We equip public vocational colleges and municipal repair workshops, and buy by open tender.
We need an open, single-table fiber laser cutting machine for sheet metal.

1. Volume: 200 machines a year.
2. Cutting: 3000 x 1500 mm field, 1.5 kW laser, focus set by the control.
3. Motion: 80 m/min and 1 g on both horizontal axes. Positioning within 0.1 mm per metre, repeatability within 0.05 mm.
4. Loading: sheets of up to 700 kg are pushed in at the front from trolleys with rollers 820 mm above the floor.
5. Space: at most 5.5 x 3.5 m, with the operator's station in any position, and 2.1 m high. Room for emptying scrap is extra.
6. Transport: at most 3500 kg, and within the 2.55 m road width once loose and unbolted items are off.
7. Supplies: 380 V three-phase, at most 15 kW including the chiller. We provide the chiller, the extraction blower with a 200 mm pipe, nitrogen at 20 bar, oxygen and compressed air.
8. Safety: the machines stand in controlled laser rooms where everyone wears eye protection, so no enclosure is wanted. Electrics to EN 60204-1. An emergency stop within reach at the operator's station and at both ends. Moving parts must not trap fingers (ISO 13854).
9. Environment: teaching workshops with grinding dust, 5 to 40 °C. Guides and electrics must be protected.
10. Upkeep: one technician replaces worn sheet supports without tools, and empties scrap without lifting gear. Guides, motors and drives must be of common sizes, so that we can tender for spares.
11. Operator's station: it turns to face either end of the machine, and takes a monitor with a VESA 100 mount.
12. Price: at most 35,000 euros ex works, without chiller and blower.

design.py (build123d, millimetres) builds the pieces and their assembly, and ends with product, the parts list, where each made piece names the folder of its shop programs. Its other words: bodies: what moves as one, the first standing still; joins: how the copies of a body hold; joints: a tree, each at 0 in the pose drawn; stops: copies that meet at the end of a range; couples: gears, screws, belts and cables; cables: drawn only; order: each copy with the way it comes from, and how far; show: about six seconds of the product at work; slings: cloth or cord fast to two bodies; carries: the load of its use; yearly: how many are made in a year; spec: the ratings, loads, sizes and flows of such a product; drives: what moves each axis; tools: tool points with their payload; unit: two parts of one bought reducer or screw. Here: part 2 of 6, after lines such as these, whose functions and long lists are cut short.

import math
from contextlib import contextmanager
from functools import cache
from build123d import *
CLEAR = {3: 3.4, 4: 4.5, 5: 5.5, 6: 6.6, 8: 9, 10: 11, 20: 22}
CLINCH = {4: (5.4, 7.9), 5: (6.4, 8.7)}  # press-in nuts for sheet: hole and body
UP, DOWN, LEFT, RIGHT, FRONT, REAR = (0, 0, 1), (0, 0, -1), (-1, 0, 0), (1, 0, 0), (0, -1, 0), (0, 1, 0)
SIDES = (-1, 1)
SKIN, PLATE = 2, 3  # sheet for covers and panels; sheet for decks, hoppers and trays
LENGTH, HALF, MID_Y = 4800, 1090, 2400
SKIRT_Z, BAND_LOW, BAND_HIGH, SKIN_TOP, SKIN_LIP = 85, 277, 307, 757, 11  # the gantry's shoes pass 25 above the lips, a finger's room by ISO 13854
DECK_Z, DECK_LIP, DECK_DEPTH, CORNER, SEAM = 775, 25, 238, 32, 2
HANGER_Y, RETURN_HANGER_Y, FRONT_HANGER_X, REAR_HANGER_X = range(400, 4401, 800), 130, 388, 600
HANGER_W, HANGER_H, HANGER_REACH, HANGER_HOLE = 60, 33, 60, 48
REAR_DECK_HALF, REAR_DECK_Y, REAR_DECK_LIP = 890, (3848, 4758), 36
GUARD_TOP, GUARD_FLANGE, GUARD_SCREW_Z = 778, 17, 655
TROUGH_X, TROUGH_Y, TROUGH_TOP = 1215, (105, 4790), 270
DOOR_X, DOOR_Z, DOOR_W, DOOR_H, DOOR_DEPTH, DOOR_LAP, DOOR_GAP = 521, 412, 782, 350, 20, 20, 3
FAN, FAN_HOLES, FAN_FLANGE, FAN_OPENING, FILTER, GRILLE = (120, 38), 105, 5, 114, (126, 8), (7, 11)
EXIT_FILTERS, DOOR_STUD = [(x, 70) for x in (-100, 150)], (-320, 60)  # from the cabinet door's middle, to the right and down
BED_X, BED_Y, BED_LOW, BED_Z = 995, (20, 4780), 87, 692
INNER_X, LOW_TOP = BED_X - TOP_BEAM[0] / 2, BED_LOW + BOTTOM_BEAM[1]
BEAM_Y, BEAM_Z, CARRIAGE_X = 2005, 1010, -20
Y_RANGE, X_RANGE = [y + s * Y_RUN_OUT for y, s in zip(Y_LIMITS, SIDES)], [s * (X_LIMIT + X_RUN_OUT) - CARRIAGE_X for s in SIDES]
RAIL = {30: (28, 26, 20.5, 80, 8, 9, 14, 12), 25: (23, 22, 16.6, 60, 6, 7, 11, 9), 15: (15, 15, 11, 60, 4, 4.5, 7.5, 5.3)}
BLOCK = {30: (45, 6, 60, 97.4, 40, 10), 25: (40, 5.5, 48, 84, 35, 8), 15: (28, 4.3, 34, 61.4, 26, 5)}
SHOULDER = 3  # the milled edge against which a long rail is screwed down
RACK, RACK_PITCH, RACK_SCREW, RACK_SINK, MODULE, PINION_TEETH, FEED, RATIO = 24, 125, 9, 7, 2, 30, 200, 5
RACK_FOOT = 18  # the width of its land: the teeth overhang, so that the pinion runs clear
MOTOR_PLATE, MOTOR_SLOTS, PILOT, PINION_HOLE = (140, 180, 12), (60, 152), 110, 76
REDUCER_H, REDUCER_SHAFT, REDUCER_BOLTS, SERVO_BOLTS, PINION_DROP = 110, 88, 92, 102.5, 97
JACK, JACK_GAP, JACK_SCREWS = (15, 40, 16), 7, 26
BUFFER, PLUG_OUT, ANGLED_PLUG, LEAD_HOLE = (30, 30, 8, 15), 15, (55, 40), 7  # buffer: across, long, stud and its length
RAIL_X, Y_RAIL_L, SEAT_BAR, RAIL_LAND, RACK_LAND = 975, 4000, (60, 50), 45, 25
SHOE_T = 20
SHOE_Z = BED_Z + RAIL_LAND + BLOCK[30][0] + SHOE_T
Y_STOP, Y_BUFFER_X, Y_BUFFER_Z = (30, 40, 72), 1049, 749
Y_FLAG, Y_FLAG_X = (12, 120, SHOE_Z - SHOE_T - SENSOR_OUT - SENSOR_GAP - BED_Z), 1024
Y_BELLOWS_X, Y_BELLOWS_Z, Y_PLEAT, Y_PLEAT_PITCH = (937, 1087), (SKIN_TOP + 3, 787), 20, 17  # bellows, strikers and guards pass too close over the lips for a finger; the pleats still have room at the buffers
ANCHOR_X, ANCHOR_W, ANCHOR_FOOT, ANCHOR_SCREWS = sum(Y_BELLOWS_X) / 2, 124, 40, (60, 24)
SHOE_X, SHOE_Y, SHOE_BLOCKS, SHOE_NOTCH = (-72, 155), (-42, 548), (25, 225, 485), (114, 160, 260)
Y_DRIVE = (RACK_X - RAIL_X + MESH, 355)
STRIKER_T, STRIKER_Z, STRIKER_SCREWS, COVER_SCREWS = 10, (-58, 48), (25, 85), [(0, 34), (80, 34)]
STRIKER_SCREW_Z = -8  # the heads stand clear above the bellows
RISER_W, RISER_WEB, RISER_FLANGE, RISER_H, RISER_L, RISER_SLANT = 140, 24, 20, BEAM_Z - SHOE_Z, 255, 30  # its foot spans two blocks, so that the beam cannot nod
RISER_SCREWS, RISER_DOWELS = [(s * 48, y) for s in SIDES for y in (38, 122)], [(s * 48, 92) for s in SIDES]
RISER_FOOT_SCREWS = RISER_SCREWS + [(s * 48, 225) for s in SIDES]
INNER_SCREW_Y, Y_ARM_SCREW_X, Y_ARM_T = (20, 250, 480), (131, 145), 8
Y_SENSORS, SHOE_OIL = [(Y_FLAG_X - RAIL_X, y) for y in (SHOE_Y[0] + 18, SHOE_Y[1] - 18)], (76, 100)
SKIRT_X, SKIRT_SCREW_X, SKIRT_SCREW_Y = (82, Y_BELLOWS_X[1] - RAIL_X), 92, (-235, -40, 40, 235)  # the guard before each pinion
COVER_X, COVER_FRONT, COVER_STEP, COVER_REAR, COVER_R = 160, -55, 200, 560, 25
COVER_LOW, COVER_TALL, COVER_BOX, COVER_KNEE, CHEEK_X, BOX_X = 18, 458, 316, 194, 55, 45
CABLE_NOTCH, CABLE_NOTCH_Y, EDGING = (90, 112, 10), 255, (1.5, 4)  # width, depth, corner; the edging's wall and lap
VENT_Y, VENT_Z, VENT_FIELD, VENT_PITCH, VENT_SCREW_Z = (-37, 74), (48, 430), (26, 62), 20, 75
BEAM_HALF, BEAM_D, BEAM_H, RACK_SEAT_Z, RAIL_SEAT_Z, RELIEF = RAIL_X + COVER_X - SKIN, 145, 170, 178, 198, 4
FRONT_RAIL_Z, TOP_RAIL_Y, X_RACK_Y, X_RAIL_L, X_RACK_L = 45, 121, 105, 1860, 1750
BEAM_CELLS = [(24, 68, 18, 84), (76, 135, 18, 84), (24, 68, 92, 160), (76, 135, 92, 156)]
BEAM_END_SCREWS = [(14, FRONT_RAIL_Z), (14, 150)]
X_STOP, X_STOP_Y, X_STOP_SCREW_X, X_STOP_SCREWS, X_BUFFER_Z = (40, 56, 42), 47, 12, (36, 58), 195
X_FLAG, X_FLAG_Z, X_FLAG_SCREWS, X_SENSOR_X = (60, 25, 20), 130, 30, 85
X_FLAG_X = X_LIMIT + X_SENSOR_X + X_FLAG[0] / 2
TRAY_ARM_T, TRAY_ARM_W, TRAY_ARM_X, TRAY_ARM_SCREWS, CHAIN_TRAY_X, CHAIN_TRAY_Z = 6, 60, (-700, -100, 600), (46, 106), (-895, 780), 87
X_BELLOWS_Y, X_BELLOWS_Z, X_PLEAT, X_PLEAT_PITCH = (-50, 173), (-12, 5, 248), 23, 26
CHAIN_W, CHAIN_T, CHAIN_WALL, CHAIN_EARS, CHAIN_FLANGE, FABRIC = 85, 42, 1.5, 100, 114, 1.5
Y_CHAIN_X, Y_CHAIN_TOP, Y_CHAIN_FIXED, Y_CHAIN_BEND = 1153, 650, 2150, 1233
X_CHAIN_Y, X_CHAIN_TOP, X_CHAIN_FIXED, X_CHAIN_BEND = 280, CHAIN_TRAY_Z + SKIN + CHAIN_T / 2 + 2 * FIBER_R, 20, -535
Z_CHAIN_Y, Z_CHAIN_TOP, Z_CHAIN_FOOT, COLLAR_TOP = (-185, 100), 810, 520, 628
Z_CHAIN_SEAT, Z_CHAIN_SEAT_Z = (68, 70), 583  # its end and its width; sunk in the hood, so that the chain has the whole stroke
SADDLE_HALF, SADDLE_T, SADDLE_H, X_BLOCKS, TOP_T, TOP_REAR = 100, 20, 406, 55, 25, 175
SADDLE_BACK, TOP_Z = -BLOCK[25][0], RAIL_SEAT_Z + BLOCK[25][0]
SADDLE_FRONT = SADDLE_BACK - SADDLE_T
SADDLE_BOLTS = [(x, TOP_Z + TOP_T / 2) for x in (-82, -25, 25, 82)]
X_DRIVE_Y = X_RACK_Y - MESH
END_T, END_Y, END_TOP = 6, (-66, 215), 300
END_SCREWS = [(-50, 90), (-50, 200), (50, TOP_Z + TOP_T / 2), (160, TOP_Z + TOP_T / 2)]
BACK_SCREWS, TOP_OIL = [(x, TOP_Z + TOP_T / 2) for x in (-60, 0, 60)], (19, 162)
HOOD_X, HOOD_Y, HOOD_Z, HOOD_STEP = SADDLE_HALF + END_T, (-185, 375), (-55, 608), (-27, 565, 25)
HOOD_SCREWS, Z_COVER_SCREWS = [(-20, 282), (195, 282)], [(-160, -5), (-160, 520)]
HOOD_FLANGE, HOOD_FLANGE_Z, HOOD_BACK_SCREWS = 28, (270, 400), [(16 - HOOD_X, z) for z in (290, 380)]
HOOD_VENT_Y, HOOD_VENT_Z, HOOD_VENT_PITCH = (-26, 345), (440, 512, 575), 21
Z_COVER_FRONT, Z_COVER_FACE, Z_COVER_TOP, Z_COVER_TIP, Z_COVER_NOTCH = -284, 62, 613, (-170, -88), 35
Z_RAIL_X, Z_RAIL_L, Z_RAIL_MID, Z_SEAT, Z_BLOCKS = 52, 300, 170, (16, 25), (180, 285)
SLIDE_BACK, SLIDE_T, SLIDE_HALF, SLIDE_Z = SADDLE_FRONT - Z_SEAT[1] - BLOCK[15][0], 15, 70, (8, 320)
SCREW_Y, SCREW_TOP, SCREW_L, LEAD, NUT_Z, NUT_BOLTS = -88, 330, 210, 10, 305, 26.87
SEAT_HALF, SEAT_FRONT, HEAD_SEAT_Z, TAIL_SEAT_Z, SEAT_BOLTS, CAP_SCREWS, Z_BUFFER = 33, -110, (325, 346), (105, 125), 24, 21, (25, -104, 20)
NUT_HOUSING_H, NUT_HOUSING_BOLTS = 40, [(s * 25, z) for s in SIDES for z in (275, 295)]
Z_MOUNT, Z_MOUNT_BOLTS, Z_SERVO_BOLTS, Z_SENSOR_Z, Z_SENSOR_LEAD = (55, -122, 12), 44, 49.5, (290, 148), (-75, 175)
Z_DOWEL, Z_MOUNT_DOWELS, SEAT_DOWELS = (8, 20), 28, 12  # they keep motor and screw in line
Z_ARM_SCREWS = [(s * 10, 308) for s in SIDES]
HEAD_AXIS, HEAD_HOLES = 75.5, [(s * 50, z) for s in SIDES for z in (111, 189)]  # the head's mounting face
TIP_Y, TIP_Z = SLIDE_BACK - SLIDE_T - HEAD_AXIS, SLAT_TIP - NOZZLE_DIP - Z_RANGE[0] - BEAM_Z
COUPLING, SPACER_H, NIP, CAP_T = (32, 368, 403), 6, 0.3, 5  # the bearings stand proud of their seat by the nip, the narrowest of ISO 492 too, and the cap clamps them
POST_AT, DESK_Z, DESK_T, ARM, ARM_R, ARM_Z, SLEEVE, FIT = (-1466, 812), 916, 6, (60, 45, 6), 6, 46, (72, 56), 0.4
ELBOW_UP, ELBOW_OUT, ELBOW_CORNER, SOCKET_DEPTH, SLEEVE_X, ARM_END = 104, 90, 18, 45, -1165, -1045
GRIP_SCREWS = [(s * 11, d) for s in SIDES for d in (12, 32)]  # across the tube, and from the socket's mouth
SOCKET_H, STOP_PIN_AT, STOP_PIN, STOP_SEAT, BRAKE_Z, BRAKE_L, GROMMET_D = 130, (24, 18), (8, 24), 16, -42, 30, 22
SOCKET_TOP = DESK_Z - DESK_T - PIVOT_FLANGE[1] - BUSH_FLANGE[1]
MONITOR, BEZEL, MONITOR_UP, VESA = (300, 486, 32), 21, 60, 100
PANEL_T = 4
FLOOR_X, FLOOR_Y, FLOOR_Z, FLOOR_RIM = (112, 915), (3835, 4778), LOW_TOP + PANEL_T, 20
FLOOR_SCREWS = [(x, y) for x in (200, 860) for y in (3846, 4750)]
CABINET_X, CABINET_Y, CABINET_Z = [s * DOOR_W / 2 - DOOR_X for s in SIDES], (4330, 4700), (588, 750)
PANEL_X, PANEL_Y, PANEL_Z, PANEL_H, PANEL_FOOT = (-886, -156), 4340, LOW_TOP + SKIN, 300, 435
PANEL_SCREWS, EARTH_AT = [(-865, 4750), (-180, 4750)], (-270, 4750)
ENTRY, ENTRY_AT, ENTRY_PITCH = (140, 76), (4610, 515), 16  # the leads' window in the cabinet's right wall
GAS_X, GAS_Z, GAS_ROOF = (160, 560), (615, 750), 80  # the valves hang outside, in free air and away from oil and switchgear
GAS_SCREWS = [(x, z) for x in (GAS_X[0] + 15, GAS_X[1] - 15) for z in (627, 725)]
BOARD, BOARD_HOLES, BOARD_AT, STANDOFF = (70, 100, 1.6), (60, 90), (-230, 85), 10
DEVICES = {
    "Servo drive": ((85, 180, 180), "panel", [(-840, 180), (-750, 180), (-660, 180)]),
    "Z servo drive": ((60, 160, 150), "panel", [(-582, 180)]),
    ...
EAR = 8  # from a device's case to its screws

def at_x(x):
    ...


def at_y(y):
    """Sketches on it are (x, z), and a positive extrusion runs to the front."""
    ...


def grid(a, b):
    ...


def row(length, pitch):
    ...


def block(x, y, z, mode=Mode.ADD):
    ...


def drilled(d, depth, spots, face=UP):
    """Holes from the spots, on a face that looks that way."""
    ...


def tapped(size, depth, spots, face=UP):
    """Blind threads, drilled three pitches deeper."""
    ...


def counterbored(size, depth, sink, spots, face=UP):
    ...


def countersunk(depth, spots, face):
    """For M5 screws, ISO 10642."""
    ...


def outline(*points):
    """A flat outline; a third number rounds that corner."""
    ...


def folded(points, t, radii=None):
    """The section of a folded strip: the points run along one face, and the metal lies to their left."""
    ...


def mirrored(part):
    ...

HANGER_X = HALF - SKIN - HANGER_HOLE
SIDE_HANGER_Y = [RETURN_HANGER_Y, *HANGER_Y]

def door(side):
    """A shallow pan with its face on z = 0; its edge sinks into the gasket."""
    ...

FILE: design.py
EXIT_SCREWS = [(x + a, y + b) for x, y in EXIT_FILTERS for a, b in grid(FAN_HOLES, FAN_HOLES)]


def make_cabinet_door():
    with BuildPart() as leaf:
        add(door(-1))
        drilled(FAN_OPENING, SKIN, [(x, y, 0) for x, y in EXIT_FILTERS])
        drilled(CLINCH[4][0], SKIN, [(x, y, 0) for x, y in EXIT_SCREWS])
        drilled(5, SKIN, [(*DOOR_STUD, 0)])
    return leaf.part


@cache
def make_guard_right():
    """Keeps sparks off the Y bellows; its tabs lie on the top beam's inner face, x = 0."""
    low, y0, y1 = GUARD_SCREW_Z - 15, DECK_DEPTH + 2 * SEAM, REAR_DECK_Y[1] - 1
    edges = [y0, *(y + s * 25 for y in HANGER_Y for s in SIDES), y1]
    with BuildPart() as guard:
        with BuildSketch(at_y(y0)):
            add(folded([(GUARD_FLANGE - SKIN, GUARD_TOP), (-SKIN, GUARD_TOP), (-SKIN, low)], SKIN))
        extrude(amount=y0 - y1)
        for gap in zip(edges[::2], edges[1::2]):
            block((-SKIN, 0), gap, (low, BED_Z + 2), Mode.SUBTRACT)
        drilled(CLEAR[6], SKIN, [(0, y, GUARD_SCREW_Z) for y in HANGER_Y], RIGHT)
    return guard.part


def make_guard_left():
    return mirrored(make_guard_right())


def make_chain_trough():
    """Its floor shares the screws of the right skirt; the top of the floor lies on z = 0."""
    inner, outer, height = -SKIN - HANGER_REACH, TROUGH_X - HALF, TROUGH_TOP - SKIRT_Z
    with BuildPart() as trough:
        with BuildSketch(at_y(TROUGH_Y[0])):
            add(folded([(inner, -SKIN), (outer, -SKIN), (outer, height)], SKIN))
        extrude(amount=TROUGH_Y[0] - TROUGH_Y[1])
        drilled(CLEAR[6], SKIN, [(HANGER_X - HALF, y, 0) for y in SIDE_HANGER_Y])
    return trough.part


@cache
def make_trough_end():
    width, height = TROUGH_X - HALF - 1, TROUGH_TOP - SKIRT_Z
    with BuildPart() as end:
        with BuildSketch(Plane.XZ):
            add(outline((0, -SKIN), (width, -SKIN, 4), (width, height), (0, height)))
        extrude(amount=SKIN)
    return end.part


@cache
def make_chain_anchor():
    """The chain's flange lies on y = 0, the foot behind it."""
    with BuildPart() as anchor:
        with BuildSketch(Plane.YZ):
            add(folded([(0, CHAIN_T + 10), (0, 0), (35, 0)], PLATE))
        extrude(amount=CHAIN_FLANGE / 2, both=True)
        block((-CHAIN_W / 2 + CHAIN_WALL, CHAIN_W / 2 - CHAIN_WALL), (-1, 36), (-1, CHAIN_T), Mode.SUBTRACT)
        drilled(CLINCH[4][0], PLATE, [(s * CHAIN_EARS / 2, 0, CHAIN_T / 2) for s in SIDES], FRONT)
    return anchor.part


@cache
def make_bellows_anchor():
    with BuildPart() as anchor:
        with BuildSketch(Plane.YZ):
            add(folded([(0, Y_BELLOWS_Z[1] - BED_Z), (0, 0), (ANCHOR_FOOT, 0)], SKIN))
        extrude(amount=ANCHOR_W / 2, both=True)
        drilled(CLEAR[6], SKIN, [(s * ANCHOR_SCREWS[0] / 2, ANCHOR_SCREWS[1], SKIN) for s in SIDES])
    return anchor.part


# ================================================================ Rear bay

def device_screws(sheet):
    return [(x, y + s * (size[1] / 2 + EAR)) for size, on, places in DEVICES.values() if on == sheet for x, y in places for s in SIDES]


def make_bay_floor():
    """Its rims carry the source from sill to sill; the top of the floor lies on z = 0."""
    rim = FLOOR_RIM - PANEL_T
    with BuildPart() as floor:
        with BuildSketch(at_y(FLOOR_Y[0] - PANEL_Y)):
            add(folded([(FLOOR_X[0], rim), (FLOOR_X[0], -PANEL_T), (FLOOR_X[1], -PANEL_T), (FLOOR_X[1], rim)], PANEL_T))
        extrude(amount=FLOOR_Y[0] - FLOOR_Y[1])
        drilled(CLEAR[6], PANEL_T, [(x, y - PANEL_Y, 0) for x, y in FLOOR_SCREWS])
        drilled(4, PANEL_T, [(x, y - PANEL_Y, 0) for x, y in device_screws("floor")])
    return floor.part


CABINET_MID, CABINET_REAR = sum(CABINET_X) / 2, LENGTH - SKIN - PANEL_Y
CABINET_BACK, CABINET_STEP = [y - PANEL_Y for y in CABINET_Y]


def cabinet_sheet(*points):
    """A folded sheet between the cabinet's side walls."""
    with BuildPart() as sheet:
        with BuildSketch(Plane.YZ):
            add(folded(points, SKIN))
        extrude(amount=DOOR_W / 2 - SKIN, both=True)
    return sheet.part


def make_cabinet_floor():
    with BuildPart() as floor:
        add(cabinet_sheet((CABINET_BACK, CABINET_Z[0] - SKIN), (CABINET_BACK, LOW_TOP), (CABINET_REAR, LOW_TOP)))
        drilled(CLEAR[6], SKIN, [(x - CABINET_MID, y - PANEL_Y, PANEL_Z) for x, y in [*PANEL_SCREWS, EARTH_AT]])
    return floor.part


def make_cabinet_roof():
    low, high = CABINET_Z
    return cabinet_sheet((CABINET_REAR, high), (CABINET_STEP, high), (CABINET_STEP, low), (CABINET_BACK, low))


def make_cabinet_side_left():
    low, high = CABINET_Z
    with BuildPart() as side:
        with BuildSketch(Plane.YZ):
            add(outline((CABINET_BACK, LOW_TOP, 2 * SKIN), (CABINET_REAR, LOW_TOP), (CABINET_REAR, high), (CABINET_STEP, high, 2 * SKIN), (CABINET_STEP, low, SKIN), (CABINET_BACK, low)))
        extrude(amount=SKIN / 2, both=True)
    return side.part


def make_cabinet_side_right():
    with BuildPart() as side:
        add(make_cabinet_side_left())
        with BuildSketch(Plane.YZ):
            with Locations((ENTRY_AT[0] - PANEL_Y, ENTRY_AT[1])):
                RectangleRounded(*ENTRY, 5)
        extrude(amount=SKIN, both=True, mode=Mode.SUBTRACT)
    return side.part


def make_electrical_panel():
    """Wired on the bench, it goes in through the cabinet's door; its upright face, y = 0, looks to that door."""
    with BuildPart() as panel:
        with BuildSketch(at_x(PANEL_X[0])):
            add(folded([(-PANEL_T, PANEL_H), (-PANEL_T, 0), (PANEL_FOOT, 0)], PANEL_T))
        extrude(amount=PANEL_X[1] - PANEL_X[0])
        drilled(CLEAR[6], PANEL_T, [(x, y - PANEL_Y, PANEL_T) for x, y in [*PANEL_SCREWS, EARTH_AT]])
        drilled(4, PANEL_T, [(x, y - PANEL_Y, PANEL_T) for x, y in device_screws("foot")])
        drilled(4, PANEL_T, [(x, 0, z) for x, z in device_screws("panel")], REAR)
        drilled(3, PANEL_T, [(BOARD_AT[0] + x, 0, BOARD_AT[1] + z) for x, z in grid(*BOARD_HOLES)], REAR)
    return panel.part


def make_gas_panel():
    """Its back lies on the rear panel, y = 0; its roof keeps scrap off the valves."""
    with BuildPart() as panel:
        with BuildSketch(at_x(GAS_X[0])):
            add(folded([(GAS_ROOF, GAS_Z[1]), (0, GAS_Z[1]), (0, GAS_Z[0])], PANEL_T))
        extrude(amount=GAS_X[1] - GAS_X[0])
        drilled(CLEAR[5], PANEL_T, [(x, PANEL_T, z) for x, z in GAS_SCREWS], REAR)
        drilled(4, PANEL_T, [(x, PANEL_T, z) for x, z in device_screws("gas")], REAR)
    return panel.part


def make_interface_board():
    with BuildPart() as board:
        Box(*BOARD, align=(Align.CENTER, Align.CENTER, Align.MIN))
        drilled(3.2, BOARD[2], [(x, y, BOARD[2]) for x, y in grid(*BOARD_HOLES)])
    return board.part


# ================================================================ Gantry

def block_holes(size, centres):
    return [(x + a, y + b) for x, y in centres for a, b in grid(BLOCK[size][4], BLOCK[size][4])]


SHOE_BLOCK_HOLES = block_holes(30, [(0, y) for y in SHOE_BLOCKS])
JACK_X = -MOTOR_PLATE[0] / 2 - JACK_GAP - JACK[0] / 2  # the jack block's middle, from the pinion's axis
STRIKER_X = tuple(x - RAIL_X for x in Y_BELLOWS_X)
INNER_WALL_X, SHOE_MID = SHOE_X[0] - SKIN, sum(SHOE_Y) / 2
X_FLAG_HOLES = [(s * X_FLAG_X + k * X_FLAG_SCREWS / 2, X_FLAG_Z) for s in SIDES for k in SIDES]
X_STOP_X = X_RANGE[1] + CARRIAGE_X + HOOD_X + BUFFER[1]


@cache
def plain_shoe():
    """Rides on three blocks, and carries the riser and the Y drive."""
    (x0, x1), (y0, y1), (notch, n0, n1) = SHOE_X, SHOE_Y, SHOE_NOTCH
    with BuildPart() as shoe:
        with BuildSketch():
            add(outline((x0, y0), (x1, y0), (x1, n0, 3), (notch, n0, 10), (notch, n1, 10), (x1, n1, 3), (x1, y1), (x0, y1)))
        extrude(amount=-SHOE_T)
        drilled(PINION_HOLE, SHOE_T, [(*Y_DRIVE, 0)])
        counterbored(8, SHOE_T, 8.5, [(x, y, 0) for x, y in SHOE_BLOCK_HOLES])
        drilled(10, SHOE_T, [(x, y, 0) for x, y in RISER_FOOT_SCREWS])
        drilled(12, SHOE_T, [(x, y, 0) for x, y in RISER_DOWELS])
        drilled(8, SHOE_T, [(Y_DRIVE[0] + x, Y_DRIVE[1] + y, 0) for x, y in grid(*MOTOR_SLOTS)])
        drilled(6, SHOE_T, [(Y_DRIVE[0] + JACK_X, Y_DRIVE[1] + s * JACK_SCREWS / 2, 0) for s in SIDES])
        tapped(8, 17, [(x, y0, STRIKER_SCREW_Z) for x in STRIKER_SCREWS], FRONT)
        tapped(8, 17, [(x, y1, STRIKER_SCREW_Z) for x in STRIKER_SCREWS], REAR)
        tapped(5, 10, [(x0, y, -SHOE_T / 2) for y in INNER_SCREW_Y], LEFT)
        drilled(5, SHOE_T, [(SKIRT_SCREW_X, SHOE_MID + y, 0) for y in SKIRT_SCREW_Y])
    return shoe.part


def make_shoe_right():
    with BuildPart() as shoe:
        add(plain_shoe())
        tapped(5, 14, [(x, SHOE_Y[0], -SHOE_T / 2) for x in Y_ARM_SCREW_X], FRONT)
        drilled(12, SHOE_T, [(x, y, 0) for x, y in Y_SENSORS])
        drilled(LEAD_HOLE, SHOE_T, [(*SHOE_OIL, 0)])
    return shoe.part


def make_shoe_left():
    return mirrored(plain_shoe())


@cache
def make_pinion_guard():
    """Hangs under a shoe, whose underside lies on z = 0, and closes the gap over the skin's lip; the pinion is lowered through a notch in its flange."""
    with BuildPart() as guard:
        with BuildSketch(Plane.XZ):
            add(folded([(SKIRT_X[1], Y_BELLOWS_Z[0] - SHOE_Z + SHOE_T), (SKIRT_X[1], 0), (SKIRT_X[0], 0)], SKIN))
        extrude(amount=SHOE_Y[1] - SHOE_MID - 2, both=True)
        with BuildSketch():
            with Locations(*[(sum(SKIRT_X) / 2, s * (Y_DRIVE[1] - SHOE_MID)) for s in SIDES]):
                Rectangle(SKIRT_X[1] - SKIRT_X[0], PINION_HOLE)
        extrude(amount=-2 * SKIN - 1, mode=Mode.SUBTRACT)
        drilled(CLEAR[5], SKIN, [(SKIRT_SCREW_X, y, 0) for y in SKIRT_SCREW_Y])
    return guard.part


def riser_section(stock=0):
    a, b, low, high = RISER_W / 2, RISER_WEB / 2, RISER_FLANGE, RISER_H - RISER_FLANGE
    half = [(a, -stock), (a, low), (b, low, 10), (b, high, 10), (a, high), (a, RISER_H + stock)]
    return outline(*half, *[(-p[0], *p[1:]) for p in half[::-1]])


@cache
def make_riser():
    head = RISER_L - RISER_H * math.tan(math.radians(RISER_SLANT))
    with BuildPart() as riser:
        with BuildSketch(Plane.XZ):
            add(riser_section())
        extrude(amount=-RISER_L)
        with BuildSketch(Plane.YZ):
            add(outline((RISER_L, 0), (RISER_L, RISER_H), (head, RISER_H)))
        extrude(amount=RISER_W / 2, both=True, mode=Mode.SUBTRACT)
        for z, face, spots in ((0, DOWN, RISER_FOOT_SCREWS), (RISER_H, UP, RISER_SCREWS)):
            drilled(CLEAR[10], RISER_FLANGE, [(x, y, z) for x, y in spots], face)
            drilled(12, RISER_FLANGE, [(x, y, z) for x, y in RISER_DOWELS], face)
    return riser.part


@cache
def make_striker():
    """Closes the shoe's end: its tongue meets the buffer, and it carries the bellows; rail, flag and the skin's lip pass under it."""
    (inner, outer), (low, top), over_lip = STRIKER_X, STRIKER_Z, Y_BELLOWS_Z[0] - SHOE_Z
    left, right, tip = Y_BUFFER_X - RAIL_X - BUFFER[0] / 2 - 1, HALF - SKIN_LIP - RAIL_X - 6, Y_BUFFER_Z - SHOE_Z - BUFFER[0] / 2
    with BuildPart() as striker:
        with BuildSketch(Plane.XZ):
            add(outline((inner, top, 4), (inner, low, 4), (left, low), (left, tip, 4), (right, tip, 4), (right, over_lip, 3), (outer, over_lip, 3), (outer, top, 4)))
            with Locations((0, low)):
                RectangleRounded(RAIL[30][0] + 4, 44, 3, mode=Mode.SUBTRACT)
            with Locations((Y_FLAG_X - RAIL_X, low)):
                RectangleRounded(Y_FLAG[0] + 6, 44, 3, mode=Mode.SUBTRACT)
        extrude(amount=STRIKER_T / 2, both=True)
        drilled(CLEAR[8], STRIKER_T, [(x, STRIKER_T / 2, STRIKER_SCREW_Z) for x in STRIKER_SCREWS], REAR)
        drilled(5, STRIKER_T, [(x, STRIKER_T / 2, z) for x, z in COVER_SCREWS], REAR)
    return striker.part


@cache
def make_motor_plate():
    """The rack lies toward -x; the slots and the jack screw set the mesh."""
    with BuildPart() as plate:
        with BuildSketch():
            RectangleRounded(*MOTOR_PLATE[:2], 6)
            Circle(PILOT / 2, mode=Mode.SUBTRACT)
            with GridLocations(*MOTOR_SLOTS, 2, 2):
                SlotOverall(15, CLEAR[8], mode=Mode.SUBTRACT)
        extrude(amount=MOTOR_PLATE[2])
        chamfer(plate.edges().filter_by(GeomType.CIRCLE).filter_by(lambda e: e.radius > 50).sort_by(Axis.Z)[-1], 0.5)
        counterbored(8, MOTOR_PLATE[2], 8.5, [(x, y, 0) for x, y in grid(REDUCER_BOLTS, REDUCER_BOLTS)], DOWN)
        tapped(5, 10, [(-MOTOR_PLATE[0] / 2, 0, MOTOR_PLATE[2] / 2)], LEFT)
    return plate.part


@cache
def make_jack_block():
    with BuildPart() as jack:
        Box(*JACK, align=(Align.CENTER, Align.CENTER, Align.MIN))
        drilled(CLEAR[6], JACK[2], [(0, s * JACK_SCREWS / 2, JACK[2]) for s in SIDES])
        drilled(CLEAR[5], JACK[0], [(-JACK[0] / 2, 0, MOTOR_PLATE[2] / 2)], LEFT)
    return jack.part


TOP_SHOULDER_Y, FRONT_SHOULDER_Z = TOP_RAIL_Y + RAIL[25][0] / 2, FRONT_RAIL_Z - RAIL[25][0] / 2


def beam_section(stock=0):
    """Four cells between two ribs; stock lies on the three seats and on their shoulders."""
    low, high, rack, ridge = FRONT_RAIL_Z - 20, FRONT_RAIL_Z + 20, X_RACK_Y - RACK_FOOT, RAIL_SEAT_Z + SHOULDER
    with BuildSketch() as shape:
        add(outline((RELIEF, 0), (BEAM_D, 0), (BEAM_D, ridge), (TOP_SHOULDER_Y - stock, ridge), (TOP_SHOULDER_Y - stock, RAIL_SEAT_Z + stock), (X_RACK_Y - stock, RAIL_SEAT_Z + stock),
                    (X_RACK_Y - stock, RACK_SEAT_Z + stock), (rack, RACK_SEAT_Z + stock), (rack, BEAM_H), (RELIEF, BEAM_H), (RELIEF, high), (-stock, high),
                    (-stock, FRONT_SHOULDER_Z + stock), (-SHOULDER, FRONT_SHOULDER_Z + stock), (-SHOULDER, low), (RELIEF, low)))
        for y0, y1, z0, z1 in BEAM_CELLS:
            with Locations(((y0 + y1) / 2, (z0 + z1) / 2)):
                RectangleRounded(y1 - y0, z1 - z0, 6, mode=Mode.SUBTRACT)
    return shape.sketch


def make_beam():
    floor, roof = BEAM_CELLS[0][2], BEAM_H - BEAM_CELLS[2][3]
    with BuildPart() as beam:
        with BuildSketch(Plane.YZ):
            add(beam_section())
        extrude(amount=BEAM_HALF, both=True)
        tapped(6, 14, [(x, 0, FRONT_RAIL_Z) for x in row(X_RAIL_L, RAIL[25][3])], FRONT)
        tapped(6, 14, [(x, TOP_RAIL_Y, RAIL_SEAT_Z) for x in row(X_RAIL_L, RAIL[25][3])])
        tapped(6, 15, [(x, X_RACK_Y - RACK_SCREW, RACK_SEAT_Z) for x in row(X_RACK_L, RACK_PITCH)])
        tapped(5, 13, [(x, RELIEF, z) for x, z in X_FLAG_HOLES], FRONT)
        drilled(6, roof, [(s * (X_STOP_X + X_STOP_SCREW_X), y, BEAM_H) for s in SIDES for y in X_STOP_SCREWS])
        drilled(10, floor, [(s * RAIL_X + x, y, 0) for s in SIDES for x, y in RISER_SCREWS], DOWN)
        drilled(12, floor, [(s * RAIL_X + x, y, 0) for s in SIDES for x, y in RISER_DOWELS], DOWN)
        drilled(6, floor, [(x, y, 0) for x in TRAY_ARM_X for y in TRAY_ARM_SCREWS], DOWN)
        for s in SIDES:
            tapped(6, 14, [(s * BEAM_HALF, y, z) for y, z in BEAM_END_SCREWS], (s, 0, 0))
    return beam.part


@cache
def make_x_stop_right():
    with BuildPart() as stop:
        Box(*X_STOP, align=(Align.MIN, Align.CENTER, Align.MIN))
        drilled(CLEAR[6], X_STOP[2], [(X_STOP_SCREW_X, y - X_STOP_Y, X_STOP[2]) for y in X_STOP_SCREWS])
        tapped(BUFFER[2], BUFFER[3] + 2, [(0, 0, X_BUFFER_Z - BEAM_H)], LEFT)
    return stop.part


def make_x_stop_left():
    return mirrored(make_x_stop_right())


@cache
def make_x_flag():
    with BuildPart() as flag:
        Box(*X_FLAG, align=(Align.CENTER, Align.MAX, Align.CENTER))
        countersunk(X_FLAG[1], [(s * X_FLAG_SCREWS / 2, -X_FLAG[1], 0) for s in SIDES], FRONT)
    return flag.part


@cache
def make_tray_arm():
    t, knee = TRAY_ARM_T, 205
    with BuildPart() as arm:
        with BuildSketch(Plane.YZ):
            add(folded([(25, -t), (knee, -t), (knee, CHAIN_TRAY_Z - t), (X_CHAIN_Y + CHAIN_FLANGE / 2, CHAIN_TRAY_Z - t)], t, [6, 6]))
        extrude(amount=TRAY_ARM_W / 2, both=True)
        drilled(CLEAR[6], t, [(0, y, 0) for y in TRAY_ARM_SCREWS])
    return arm.part


def make_chain_tray():
    half = CHAIN_FLANGE / 2 + 3 * SKIN
    with BuildPart() as tray:
        with BuildSketch(at_x(CHAIN_TRAY_X[0])):
            add(folded([(-half, 50), (-half, 0), (half, 0), (half, 50)], SKIN))
        extrude(amount=CHAIN_TRAY_X[1] - CHAIN_TRAY_X[0])
    return tray.part


def make_y_chain_arm():
    """Hangs from the right shoe; its neck passes the skin's edge with a finger's room."""
    x, z = Y_CHAIN_X - RAIL_X, Y_CHAIN_TOP - SHOE_Z
    inner, outer = x - CHAIN_FLANGE / 2 - 1, x + CHAIN_FLANGE / 2 + 1
    neck = (HALF + 25 - RAIL_X, HALF + 60 - RAIL_X)
    with BuildPart() as arm:
        with BuildSketch(Plane.XZ):
            add(outline((inner, 0, 2), (inner, -SHOE_T, 2), (neck[0], -SHOE_T, 5), (neck[0], z + 55, 10), (inner, z + 35, 5), (inner, z - 35, 5), (outer, z - 35, 5), (outer, z + 35, 5),
                        (neck[1], z + 65, 10), (neck[1], -SHOE_T, 10), (SHOE_X[1], 0, 2)))
            with Locations((x, z)):
                RectangleRounded(CHAIN_W - 2 * CHAIN_WALL, CHAIN_T - 2 * CHAIN_WALL, 3, mode=Mode.SUBTRACT)
        extrude(amount=Y_ARM_T)
        drilled(CLEAR[5], Y_ARM_T, [(screw, 0, -SHOE_T / 2) for screw in Y_ARM_SCREW_X], REAR)
        drilled(4, Y_ARM_T, [(x + s * CHAIN_EARS / 2, 0, z) for s in SIDES], REAR)
    return arm.part


COVER_ENDS = (COVER_FRONT + SKIN, COVER_REAR - SKIN)
COVER_RETURN = COVER_X - COVER_R - 14


def roof_edge(s):
    """The middle of the cables' notch in the lower edge of a cover's slope; z points inward."""
    run, drop = BOX_X - INNER_WALL_X, COVER_BOX - COVER_KNEE - 3
    return Plane((s * INNER_WALL_X, CABLE_NOTCH_Y, COVER_KNEE + 3), x_dir=(0, s, 0), z_dir=(s * drop, 0, -run))


@cache
def make_cover_shell_right():
    """The outer side, with the tall cap over the beam's end and the low roof over the motor."""
    inner, relief = COVER_R - SKIN, SHOE_NOTCH[1] - 10
    side = [(COVER_X, COVER_LOW + COVER_R + 5)]
    with BuildPart() as shell:
        with BuildSketch(at_y(COVER_ENDS[0])):
            add(folded([*side, (COVER_X, COVER_TALL), (CHEEK_X, COVER_TALL)], SKIN, [inner]))
        extrude(amount=COVER_ENDS[0] - COVER_STEP)
        with BuildSketch(at_y(COVER_ENDS[0])):
            add(folded([(COVER_RETURN, COVER_LOW), (COVER_X, COVER_LOW), *side], SKIN, [inner]))
        extrude(amount=COVER_ENDS[0] - relief)
        with BuildSketch(at_y(COVER_STEP + SKIN)):
            add(folded([*side, (COVER_X, COVER_BOX), (BOX_X, COVER_BOX), (INNER_WALL_X, COVER_KNEE + 3)], SKIN))
        extrude(amount=COVER_STEP + SKIN - COVER_ENDS[1])
        block((COVER_X - SKIN, COVER_X), (relief + SKIN, COVER_ENDS[1]), (COVER_LOW, COVER_BOX - 3 * SKIN))
        with BuildSketch(at_x(COVER_X)):
            with Locations((sum(VENT_FIELD) / 2, sum(VENT_Z) / 2)):
                RectangleRounded(VENT_FIELD[1] - VENT_FIELD[0] + 4, VENT_Z[1] - VENT_Z[0] - 30, 5)
        extrude(amount=-SKIN, mode=Mode.SUBTRACT)
        with BuildSketch(roof_edge(1)):
            RectangleRounded(CABLE_NOTCH[0], 2 * CABLE_NOTCH[1], CABLE_NOTCH[2])  # open below, so that the cover lifts off the cables
        extrude(amount=2 * SKIN, both=True, mode=Mode.SUBTRACT)
        drilled(CLEAR[6], SKIN, [(COVER_X, y, z + RISER_H) for y, z in BEAM_END_SCREWS], RIGHT)
        drilled(CLINCH[4][0], SKIN, [(COVER_X, BEAM_END_SCREWS[0][0], VENT_SCREW_Z)], RIGHT)
    return shell.part


def make_cover_shell_left():
    return mirrored(make_cover_shell_right())


@cache
def make_cover_front():
    with BuildPart() as front:
        with BuildSketch(Plane.XZ):
            add(outline((INNER_WALL_X, COVER_LOW), (COVER_X, COVER_LOW, COVER_R), (COVER_X, COVER_TALL, COVER_R), (CHEEK_X, COVER_TALL), (CHEEK_X, COVER_KNEE), (INNER_WALL_X, COVER_KNEE)))
        extrude(amount=SKIN / 2, both=True)
    return front.part


@cache
def make_cover_rear():
    with BuildPart() as rear:
        with BuildSketch(Plane.XZ):
            add(outline((INNER_WALL_X, COVER_LOW), (COVER_X, COVER_LOW), (COVER_X, COVER_BOX, 4), (BOX_X, COVER_BOX, 4), (INNER_WALL_X, COVER_KNEE + 3)))
            with Locations(*COVER_SCREWS):
                Circle(CLEAR[5] / 2, mode=Mode.SUBTRACT)
        extrude(amount=SKIN / 2, both=True)
    return rear.part


@cache
def make_cover_step():
    x, z = COVER_X - SKIN - 0.2, COVER_TALL - SKIN - 0.2
    with BuildPart() as step:
        with BuildSketch(Plane.XZ):
            add(outline((CHEEK_X + SKIN, COVER_BOX), (x, COVER_BOX), (x, z, COVER_R - SKIN), (CHEEK_X + SKIN, z)))
        extrude(amount=SKIN / 2, both=True)
    return step.part


@cache
def make_cover_cheek():
    """Straddles the beam, and carries the outer end of the X bellows; the fiber passes under its round corner."""
    top, beam, front = COVER_TALL - SKIN, RISER_H + RAIL_SEAT_Z + SHOULDER + 3, -SHOULDER - 3
    with BuildPart() as cheek:
        with BuildSketch(Plane.YZ):
            add(outline((COVER_ENDS[0], COVER_KNEE), (front, COVER_KNEE), (front, beam, 3), (BEAM_D + 3, beam, 3), (BEAM_D + 3, COVER_KNEE), (COVER_STEP, COVER_KNEE, 20), (COVER_STEP, top), (COVER_ENDS[0], top)))
        extrude(amount=SKIN / 2, both=True)
    return cheek.part


@cache
def make_inner_wall():
    with BuildPart() as wall:
        with BuildSketch(Plane.YZ):
            add(outline((COVER_ENDS[0] + 1, 2 - SHOE_T), (COVER_ENDS[1] - 1, 2 - SHOE_T), (COVER_ENDS[1] - 1, COVER_KNEE), (COVER_ENDS[0] + 1, COVER_KNEE)))
            with Locations(*[(y, -SHOE_T / 2) for y in INNER_SCREW_Y]):
                Circle(CLEAR[5] / 2, mode=Mode.SUBTRACT)
        extrude(amount=SKIN / 2, both=True)
    return wall.part


@cache
def make_vent_strip_right():
    """Lies on the cover's side, x = 0, and follows both its rounds."""
    reach = COVER_RETURN - COVER_X
    with BuildPart() as strip:
        with BuildSketch(at_y(VENT_Y[0])):
            add(folded([(reach, COVER_TALL), (0, COVER_TALL), (0, COVER_LOW), (reach, COVER_LOW)], SKIN, [COVER_R] * 2))
        extrude(amount=VENT_Y[0] - VENT_Y[1])
        with BuildSketch(Plane.YZ):
            with Locations(*[(sum(VENT_FIELD) / 2, sum(VENT_Z) / 2 + z) for z in row(VENT_Z[1] - VENT_Z[0] - 60, VENT_PITCH)]):
                SlotOverall(42, 8, rotation=-40)
        extrude(amount=SKIN, mode=Mode.SUBTRACT)
        drilled(CLEAR[6], SKIN, [(SKIN, y, z + RISER_H) for y, z in BEAM_END_SCREWS], RIGHT)
        drilled(CLEAR[4], SKIN, [(SKIN, BEAM_END_SCREWS[0][0], VENT_SCREW_Z)], RIGHT)
    return strip.part


def make_vent_strip_left():
    return mirrored(make_vent_strip_right())


# ================================================================ Carriage and Z slide

FRONT_BLOCK_HOLES = block_holes(25, [(s * X_BLOCKS, FRONT_RAIL_Z) for s in SIDES])
TOP_BLOCK_HOLES = block_holes(25, [(s * X_BLOCKS, TOP_RAIL_Y) for s in SIDES])
Z_BLOCK_HOLES = block_holes(15, [(s * Z_RAIL_X, z) for s in SIDES for z in Z_BLOCKS])
Z_RAIL_HOLES = [(s * Z_RAIL_X, Z_RAIL_MID + z) for s in SIDES for z in row(Z_RAIL_L, RAIL[15][3])]
SEAT_HOLES = [(s * SEAT_BOLTS, sum(z) / 2) for z in (HEAD_SEAT_Z, TAIL_SEAT_Z) for s in SIDES]
SADDLE_SENSORS = [*[(0, z) for z in Z_SENSOR_Z], *[(s * X_SENSOR_X, X_FLAG_Z) for s in SIDES]]
SEAT_DOWEL_Z, SADDLE_MID = sum(HEAD_SEAT_Z) / 2, SADDLE_FRONT + SADDLE_T / 2
SLIDE_FRONT = SLIDE_BACK - SLIDE_T


def lead_in(part, d, end=-1):
    """A 0.5 chamfer on the upper (-1) or lower (0) mouth of an upright bore."""
    chamfer(part.edges().filter_by(GeomType.CIRCLE).filter_by(lambda e: abs(2 * e.radius - d) < 0.01).sort_by(Axis.Z)[end], 0.5)


def dowel_holes(spots, face):
    """Reamed H7, for half a dowel and a little more."""
    drilled(Z_DOWEL[0], Z_DOWEL[1] / 2 + 1, spots, face)

def make_saddle():
    with BuildPart() as saddle:
        block((-SADDLE_HALF, SADDLE_HALF), (SADDLE_FRONT, SADDLE_BACK), (0, SADDLE_H))
        counterbored(6, SADDLE_T, 10, [(x, SADDLE_FRONT, z) for x, z in FRONT_BLOCK_HOLES], FRONT)
        counterbored(8, SADDLE_T, 8.5, [(x, SADDLE_FRONT, z) for x, z in SADDLE_BOLTS], FRONT)
        tapped(4, 12, [(x, SADDLE_FRONT, z) for x, z in Z_RAIL_HOLES], FRONT)
        drilled(CLEAR[6], SADDLE_T, [(x, SADDLE_FRONT, z) for x, z in SEAT_HOLES], FRONT)
        drilled(12, SADDLE_T, [(x, SADDLE_FRONT, z) for x, z in SADDLE_SENSORS], FRONT)
        drilled(LEAD_HOLE, SADDLE_T, [(Z_SENSOR_LEAD[0], SADDLE_FRONT, Z_SENSOR_LEAD[1])], FRONT)
        dowel_holes([(s * SEAT_DOWELS, SADDLE_FRONT, SEAT_DOWEL_Z) for s in SIDES], FRONT)
        dowel_holes([(s * Z_MOUNT_DOWELS, SADDLE_MID, SADDLE_H) for s in SIDES], UP)
        tapped(6, 15, [(s * Z_MOUNT_BOLTS, SADDLE_MID, SADDLE_H) for s in SIDES])
        for s in SIDES:
            tapped(5, 12, [(s * SADDLE_HALF, y, z) for y, z in END_SCREWS[:2]], (s, 0, 0))
    return saddle.part


def make_saddle_top():
    top = TOP_Z + TOP_T
    with BuildPart() as plate:
        block((-SADDLE_HALF, SADDLE_HALF), (SADDLE_BACK, TOP_REAR), (TOP_Z, top))
        drilled(PINION_HOLE, TOP_T, [(0, X_DRIVE_Y, top)])
        counterbored(6, TOP_T, 11, [(x, y, top) for x, y in TOP_BLOCK_HOLES])
        drilled(8, TOP_T, [(b, X_DRIVE_Y + a, top) for a, b in grid(*MOTOR_SLOTS)])
        tapped(6, 16, [(s * JACK_SCREWS / 2, X_DRIVE_Y - JACK_X, top) for s in SIDES])
        drilled(LEAD_HOLE, TOP_T, [(*TOP_OIL, top)])
        tapped(8, 21, [(x, SADDLE_BACK, z) for x, z in SADDLE_BOLTS], FRONT)
        tapped(5, 12, [(x, TOP_REAR, z) for x, z in BACK_SCREWS], REAR)
        for s in SIDES:
            tapped(5, 12, [(s * SADDLE_HALF, y, z) for y, z in END_SCREWS[2:]], (s, 0, 0))
    return plate.part


def carriage_end(side):
    """Closes the carriage round the beam: it meets the buffer, and carries the bellows and the hood."""
    front, rear, (low, short, _) = END_Y[0], X_BELLOWS_Y[1] + 12, X_BELLOWS_Z
    rail, rack, over = -RAIL[25][1] - 4, X_RACK_Y - RACK - 4, RAIL_SEAT_Z + RAIL[25][1] + 3
    with BuildPart() as end:
        with BuildSketch(Plane.YZ):
            add(outline((front, low, 3), (rail, low, 3), (rail, BEAM_H + 4, 5), (rack, BEAM_H + 4, 3), (rack, over, 3), (BEAM_D + 3, over, 3), (BEAM_D + 3, short, 3),
                        (rear, short, 3), (rear, TOP_Z, 10), (END_Y[1], TOP_Z + 15, 10), (END_Y[1], END_TOP, 5), (front, END_TOP, 5)))
        extrude(amount=END_T / 2, both=True)
        countersunk(END_T, [(side * END_T / 2, y, z) for y, z in END_SCREWS], (side, 0, 0))
        drilled(4, END_T, [(END_T / 2, y, z) for y, z in HOOD_SCREWS], RIGHT)
    return end.part


def make_carriage_end_right():
    return carriage_end(1)


def make_carriage_end_left():
    return carriage_end(-1)


def make_carriage_back():
    """Closes the gap between the X bellows, and keeps fingers from rail, rack and pinion."""
    low = X_BELLOWS_Z[1]
    with BuildPart() as back:
        with BuildSketch(Plane.YZ):
            add(folded([(BEAM_D + 3 - TOP_REAR, low), (PLATE, low), (PLATE, TOP_Z + TOP_T)], PLATE))
        extrude(amount=SADDLE_HALF - 1, both=True)
        drilled(CLEAR[5], PLATE, [(x, PLATE, z) for x, z in BACK_SCREWS], REAR)
    return back.part


@cache
def make_z_rail_seat():
    with BuildPart() as seat:
        Box(*Z_SEAT, Z_RAIL_L, align=(Align.CENTER, Align.MAX, Align.CENTER))
        drilled(CLEAR[4], Z_SEAT[1], [(0, -Z_SEAT[1], z) for z in row(Z_RAIL_L, RAIL[15][3])], FRONT)
    return seat.part


def bearing_block(height, bolts):
    """About the screw's axis, standing on z = 0, with its back on the saddle."""
    with BuildPart() as seat:
        block((-SEAT_HALF, SEAT_HALF), (SEAT_FRONT - SCREW_Y, SADDLE_FRONT - SCREW_Y), (0, height))
        tapped(6, 12, [(s * SEAT_BOLTS, SADDLE_FRONT - SCREW_Y, bolts) for s in SIDES], REAR)
    return seat.part


def make_z_head_seat():
    height = HEAD_SEAT_Z[1] - HEAD_SEAT_Z[0] - NIP
    with BuildPart() as seat:
        add(bearing_block(height, (height + NIP) / 2))
        drilled(22, height, [(0, 0, height)])
        drilled(28, HEAD_SEAT_Z[1] - SCREW_TOP - NIP, [(0, 0, height)])  # two 7001 bearings, H7
        lead_in(seat, 28)
        dowel_holes([(s * SEAT_DOWELS, SADDLE_FRONT - SCREW_Y, SEAT_DOWEL_Z - HEAD_SEAT_Z[0]) for s in SIDES], REAR)
        tapped(4, 9, [(s * CAP_SCREWS, 0, height) for s in SIDES])
        tapped(4, 8, [(Z_BUFFER[0], Z_BUFFER[1] - SCREW_Y, 0)], DOWN)
    return seat.part


def make_z_tail_seat():
    height = TAIL_SEAT_Z[1] - TAIL_SEAT_Z[0]
    with BuildPart() as seat:
        add(bearing_block(height, height / 2))
        drilled(26, height, [(0, 0, height)])  # the 6000 bearing floats in it, H7
        lead_in(seat, 26)
        tapped(4, 8, [(Z_BUFFER[0], Z_BUFFER[1] - SCREW_Y, height)])
    return seat.part


def make_bearing_cap():
    with BuildPart() as cap:
        with BuildSketch():
            RectangleRounded(2 * CAP_SCREWS + 16, 40, 5)
            Circle(11, mode=Mode.SUBTRACT)
        extrude(amount=CAP_T)
        drilled(CLEAR[4], CAP_T, [(s * CAP_SCREWS, 0, CAP_T) for s in SIDES])
    return cap.part


def make_nut_housing():
    with BuildPart() as housing:
        block((-SEAT_HALF, SEAT_HALF), (SLIDE_BACK - SCREW_Y, SADDLE_FRONT - SCREW_Y - 4), (-NUT_HOUSING_H, 0))
        drilled(28, NUT_HOUSING_H, [(0, 0, 0)])  # the ball nut's body, H7
        lead_in(housing, 28)
        tapped(5, 12, [(x, y, 0) for x, y in grid(NUT_BOLTS, NUT_BOLTS)])
        tapped(6, 14, [(x, SLIDE_BACK - SCREW_Y, z - NUT_Z) for x, z in NUT_HOUSING_BOLTS], FRONT)
    return housing.part


def make_z_motor_mount():
    half, front, t = Z_MOUNT
    with BuildPart() as mount:
        with BuildSketch():
            add(outline((-half, SADDLE_BACK - SCREW_Y), (-half, 10), (-35, front - SCREW_Y, 6), (35, front - SCREW_Y, 6), (half, 10), (half, SADDLE_BACK - SCREW_Y)))
            Circle(25, mode=Mode.SUBTRACT)  # pilot of the 60 flange servo
        extrude(amount=t)
        lead_in(mount, 50)
        drilled(5, t, [(x, y, t) for x, y in grid(Z_SERVO_BOLTS, Z_SERVO_BOLTS)])
        drilled(CLEAR[6], t, [(s * Z_MOUNT_BOLTS, SADDLE_MID - SCREW_Y, t) for s in SIDES])
        drilled(Z_DOWEL[0], t, [(s * Z_MOUNT_DOWELS, SADDLE_MID - SCREW_Y, t) for s in SIDES])
    return mount.part


def make_z_slide():
    with BuildPart() as slide:
        with BuildSketch(Plane.XZ):
            with Locations((0, sum(SLIDE_Z) / 2)):
                RectangleRounded(2 * SLIDE_HALF + 4, SLIDE_Z[1] - SLIDE_Z[0], 4)
        extrude(amount=SLIDE_T)
        counterbored(4, SLIDE_T, 7.5, [(x, -SLIDE_T, z) for x, z in Z_BLOCK_HOLES], FRONT)
        counterbored(6, SLIDE_T, 6.5, [(x, -SLIDE_T, z) for x, z in NUT_HOUSING_BOLTS], FRONT)
        drilled(6, SLIDE_T, [(x, -SLIDE_T, TIP_Z + z) for x, z in HEAD_HOLES], FRONT)  # the head's 100 x 78 pattern
        drilled(5, SLIDE_T, [(x, -SLIDE_T, z) for x, z in Z_ARM_SCREWS], FRONT)
    return slide.part


def make_z_chain_arm():
    """Its back lies on the slide, y = 0; the chain stands on its shelf."""
    y = Z_CHAIN_Y[0] - SLIDE_FRONT
    with BuildPart() as arm:
        with BuildSketch(Plane.YZ):
            add(folded([(0, Z_ARM_SCREWS[0][1] - 25), (0, Z_CHAIN_FOOT), (y - CHAIN_T / 2 - 8, Z_CHAIN_FOOT)], PLATE))
        extrude(amount=CHAIN_FLANGE / 2 + 2, both=True)
        with BuildSketch(Plane.XY.offset(Z_CHAIN_FOOT)):
            with Locations((0, y)):
                RectangleRounded(CHAIN_W - 2 * CHAIN_WALL, CHAIN_T - 2 * CHAIN_WALL, 3)
        extrude(amount=-PLATE, mode=Mode.SUBTRACT)
        drilled(CLINCH[4][0], PLATE, [(s * CHAIN_EARS / 2, y, Z_CHAIN_FOOT) for s in SIDES])
        drilled(CLEAR[5], PLATE, [(x, 0, z) for x, z in Z_ARM_SCREWS], REAR)
    return arm.part


def make_z_chain_seat():
    """A channel from the hood's left side, whose legs stand out of the hood's top; the chain stands on z = 0."""
    half, top = Z_CHAIN_SEAT[1] / 2 + PLATE, COLLAR_TOP - Z_CHAIN_SEAT_Z
    with BuildPart() as seat:
        with BuildSketch(at_x(-HOOD_X)):
            add(folded([(-half, top), (-half, -PLATE), (half, -PLATE), (half, top)], PLATE))
        extrude(amount=HOOD_X + Z_CHAIN_SEAT[0])
        with BuildSketch():
            RectangleRounded(CHAIN_W - 2 * CHAIN_WALL, CHAIN_T - 2 * CHAIN_WALL, 3)
        extrude(amount=-PLATE, mode=Mode.SUBTRACT)
        drilled(CLINCH[4][0], PLATE, [(s * CHAIN_EARS / 2, 0, 0) for s in SIDES])
    return seat.part


def make_hood_side_right():
    (front, rear), (low, top), (step_y, step_z, top_y) = HOOD_Y, HOOD_Z, HOOD_STEP
    notch_y, notch_z, (z0, z1, z2) = COVER_FRONT - 3, X_BELLOWS_Z[2] + 1, HOOD_VENT_Z
    columns = range(*HOOD_VENT_Y, HOOD_VENT_PITCH)
    with BuildPart() as side:
        with BuildSketch(Plane.YZ):
            add(outline((front, low, 20), (notch_y, low, 3), (notch_y, notch_z, 3), (rear, notch_z, 6), (rear, top, 6), (top_y, top, 15), (step_y, step_z, 15), (front, step_z, 30)))
            with Locations(*[(y + 5, (z0 + z1) / 2) for y in columns]):
                SlotOverall(z1 - z0 + 8, 11, rotation=-60, mode=Mode.SUBTRACT)
            with Locations(*[(y - 10 * j + 8, z1 + 10 + 17 * j) for j in range(4) for k, y in enumerate([*columns, columns[-1] + HOOD_VENT_PITCH])
                             if (k + j) % (j + 2) < 2 and z1 + 17 * j < z2 and y > 25 * j - 30]):
                SlotOverall(14, 9, rotation=-60, mode=Mode.SUBTRACT)
            with Locations(*HOOD_SCREWS, *Z_COVER_SCREWS):
                Circle(CLEAR[4] / 2, mode=Mode.SUBTRACT)
        extrude(amount=PLATE / 2, both=True)
    return side.part


def make_hood_side_left():
    """It holds the ends of both chains and stays on the carriage; the rest of the hood is screwed to its flange."""
    (low, high), root, back = HOOD_FLANGE_Z, HOOD_Y[1] - 3 * PLATE - 2, HOOD_Y[1] - PLATE
    with BuildPart() as side:
        add(make_hood_side_right())
        with BuildSketch(Plane.YZ):
            with Locations((X_CHAIN_Y, X_CHAIN_TOP)):
                RectangleRounded(CHAIN_W - 2 * CHAIN_WALL, CHAIN_T - 2 * CHAIN_WALL, 3)
                with GridLocations(CHAIN_EARS, 1, 2, 1):
                    Circle(CLINCH[4][0] / 2)
        extrude(amount=PLATE, both=True, mode=Mode.SUBTRACT)
        block((-PLATE, PLATE), (root, HOOD_Y[1]), (low - PLATE, high + PLATE), Mode.SUBTRACT)
        with BuildSketch(Plane.XY.offset(low)):
            add(folded([(HOOD_FLANGE, back), (-PLATE / 2, back), (-PLATE / 2, root)], PLATE))
        extrude(amount=high - low)
        drilled(CLINCH[4][0], PLATE, [(x + HOOD_X + PLATE / 2, back, z) for x, z in HOOD_BACK_SCREWS], REAR)
    return side.part


def make_hood_back():
    """Top and back in one sheet; a tongue closes the Z cover's lid behind the chain, and an open notch lets it slide off to the right."""
    top, rear, tongue = HOOD_Z[1], HOOD_Y[1], Z_CHAIN_Y[0] + CHAIN_T / 2 + 4
    with BuildPart() as back:
        with BuildSketch(Plane.YZ):
            add(folded([(rear, X_BELLOWS_Z[2] + 7), (rear, top), (tongue, top)], PLATE))
        extrude(amount=HOOD_X, both=True)
        for s in SIDES:
            block((s * (CHAIN_FLANGE / 2 + 2), s * HOOD_X), (tongue, HOOD_STEP[2]), (top - PLATE, top), Mode.SUBTRACT)
        with BuildSketch(Plane.XY.offset(top)):
            with Locations((-HOOD_X, Z_CHAIN_Y[1])):
                RectangleRounded(2 * (HOOD_X + Z_CHAIN_SEAT[0] + 3), Z_CHAIN_SEAT[1] + 2 * PLATE + 2, 2)
        extrude(amount=-PLATE, mode=Mode.SUBTRACT)
        drilled(CLEAR[4], PLATE, [(x, rear, z) for x, z in HOOD_BACK_SCREWS], REAR)
    return back.part


def z_cover_line():
    bevel = Z_COVER_FRONT + HOOD_X - Z_COVER_FACE
    return [(-HOOD_X, HOOD_STEP[2] - 2), (-HOOD_X, bevel), (-Z_COVER_FACE, Z_COVER_FRONT), (Z_COVER_FACE, Z_COVER_FRONT), (HOOD_X, bevel), (HOOD_X, HOOD_STEP[2] - 2)]


def make_z_cover():
    """Bevelled in plan; its lower edge rises from a tip on each side to the notch that shows the head."""
    line, (tip_y, tip_z), top = z_cover_line(), Z_COVER_TIP, Z_COVER_TOP - SKIN
    bevel, knee = line[1][1], -25
    facet = (Vector(line[2]) - Vector(line[1])).length
    with BuildPart() as cover:
        with BuildSketch(Plane.XY.offset(tip_z)):
            add(folded(line, SKIN))
        extrude(amount=top - tip_z)
        with BuildSketch(Plane.YZ):
            add(outline((tip_y, tip_z), (END_Y[0] - 1, HOOD_Z[0] + 2), (END_Y[0] - 1, END_TOP + 2, 5), (100, END_TOP + 2), (100, tip_z - 1), (tip_y, tip_z - 1)))
            add(outline((tip_y, tip_z), (bevel + 4, knee), (Z_COVER_FRONT - 1, knee), (Z_COVER_FRONT - 1, tip_z - 1), (tip_y, tip_z - 1)))
        extrude(amount=HOOD_X + 1, both=True, mode=Mode.SUBTRACT)
        for s in SIDES:
            with BuildSketch(Plane((s * HOOD_X, bevel, 0), x_dir=(-s, -1, 0), z_dir=(-1, s, 0))):
                add(outline((4, knee), (facet - 4, Z_COVER_NOTCH), (facet + 4, Z_COVER_NOTCH), (facet + 4, knee - 1), (4, knee - 1)))
            extrude(amount=6, both=True, mode=Mode.SUBTRACT)
        block((-Z_COVER_FACE, Z_COVER_FACE), (Z_COVER_FRONT - 1, Z_COVER_FRONT + 4), (tip_z, Z_COVER_NOTCH), Mode.SUBTRACT)
        for s in SIDES:
            drilled(CLINCH[4][0], SKIN, [(s * HOOD_X, y, z) for y, z in Z_COVER_SCREWS], (s, 0, 0))
    return cover.part


LID_SLOT = (CHAIN_W / 2 + 3, Z_CHAIN_Y[0] - CHAIN_T / 2 - 3)


def make_z_cover_lid():
    line, (slot, front) = z_cover_line(), LID_SLOT
    with BuildPart() as lid:
        with BuildSketch():
            add(outline(line[0], *[(*p, 4) for p in line[1:-1]], line[-1], (slot, line[0][1]), (slot, front, 3), (-slot, front, 3), (-slot, line[0][1])))
        extrude(amount=-SKIN)
    return lid.part


def make_chain_collar():
    """Stands on the lid, round the chain's slot."""
    half, front, rear = LID_SLOT[0] + SKIN, LID_SLOT[1] - SKIN, Z_CHAIN_Y[0] + CHAIN_T / 2
    with BuildPart() as collar:
        with BuildSketch():
            add(folded([(-half, rear), (-half, front), (half, front), (half, rear)], SKIN, [3, 3]))
        extrude(amount=COLLAR_TOP - Z_COVER_TOP)
    return collar.part


# ================================================================ Console

POST_Z = (ARM_Z + ELBOW_UP - SOCKET_DEPTH, SOCKET_TOP - SOCKET_H + SOCKET_DEPTH)
ARM_X = (POST_AT[0] + ELBOW_OUT - SOCKET_DEPTH, ARM_END)
GRIP_WALL = (SLEEVE[0] - ARM[0] - FIT) / 2
VESA_UP = MONITOR_UP + MONITOR[1] / 2
CABLE_BORE, BUSH_TIGHT = 25, 0.09  # the bush's bore closes by as much as it is pressed


def socket_section(turned=False):
    with BuildSketch() as shape:
        RectangleRounded(ARM[0] + FIT, ARM[1] + FIT, ARM_R + FIT / 2, rotation=90 * turned)
    return shape.sketch


def arm_section(turned=False):
    width, height, wall = ARM
    with BuildSketch() as shape:
        RectangleRounded(width, height, ARM_R, rotation=90 * turned)
        Rectangle(width - 2 * wall, height - 2 * wall, rotation=90 * turned, mode=Mode.SUBTRACT)
    return shape.sketch


def make_console_post():
    length = POST_Z[1] - POST_Z[0]
    with BuildPart() as post:
        with BuildSketch():
            add(arm_section())
        extrude(amount=length)
        drilled(5, ARM[2], [(-ARM[0] / 2, y, z) for y, d in GRIP_SCREWS for z in (SOCKET_DEPTH - d, length - SOCKET_DEPTH + d)], LEFT)
    return post.part


def make_console_arm():
    with BuildPart() as arm:
        with BuildSketch(Plane.YZ):
            add(arm_section(True))
        extrude(amount=ARM_X[1] - ARM_X[0])
        drilled(5, ARM[2], [(x, -ARM[1] / 2, z) for z, d in GRIP_SCREWS for x in (SOCKET_DEPTH - d, SLEEVE_X + d - ARM_X[0])], FRONT)
    return arm.part


def make_console_elbow():
    """The axes of post and arm cross at its origin."""
    a, b = SLEEVE[0] / 2, SLEEVE[1] / 2
    with BuildPart() as elbow:
        with BuildSketch(Plane.XZ):
            add(outline((-a, ELBOW_UP), (-a, ELBOW_CORNER - a), (ELBOW_CORNER - a, -a), (ELBOW_OUT, -a), (ELBOW_OUT, a), (a, a, 10), (a, ELBOW_UP)))
        extrude(amount=b, both=True)
        extrude(Plane.XY.offset(ELBOW_UP) * socket_section(), -SOCKET_DEPTH, mode=Mode.SUBTRACT)
        extrude(at_x(ELBOW_OUT) * socket_section(True), -SOCKET_DEPTH, mode=Mode.SUBTRACT)
        drilled(CABLE_BORE, ELBOW_UP + 15, [(0, 0, ELBOW_UP)])
        drilled(CABLE_BORE - 1, ELBOW_OUT, [(ELBOW_OUT, 0, 0)], RIGHT)
        drilled(CLEAR[5], GRIP_WALL, [(-a, y, ELBOW_UP - d) for y, d in GRIP_SCREWS], LEFT)
        drilled(CLEAR[5], GRIP_WALL, [(ELBOW_OUT - d, -b, z) for z, d in GRIP_SCREWS], FRONT)
    return elbow.part


def sleeve_section():
    with BuildSketch() as shape:
        RectangleRounded(SLEEVE[1], SLEEVE[0], 8)
        add(socket_section(True), mode=Mode.SUBTRACT)
    return shape.sketch


def make_arm_sleeve():
    with BuildPart() as sleeve:
        with BuildSketch(Plane.YZ):
            add(sleeve_section())
        extrude(amount=-INNER_X - SLEEVE_X)
        drilled(CLEAR[5], GRIP_WALL, [(d, -SLEEVE[1] / 2, z) for z, d in GRIP_SCREWS], FRONT)
    return sleeve.part
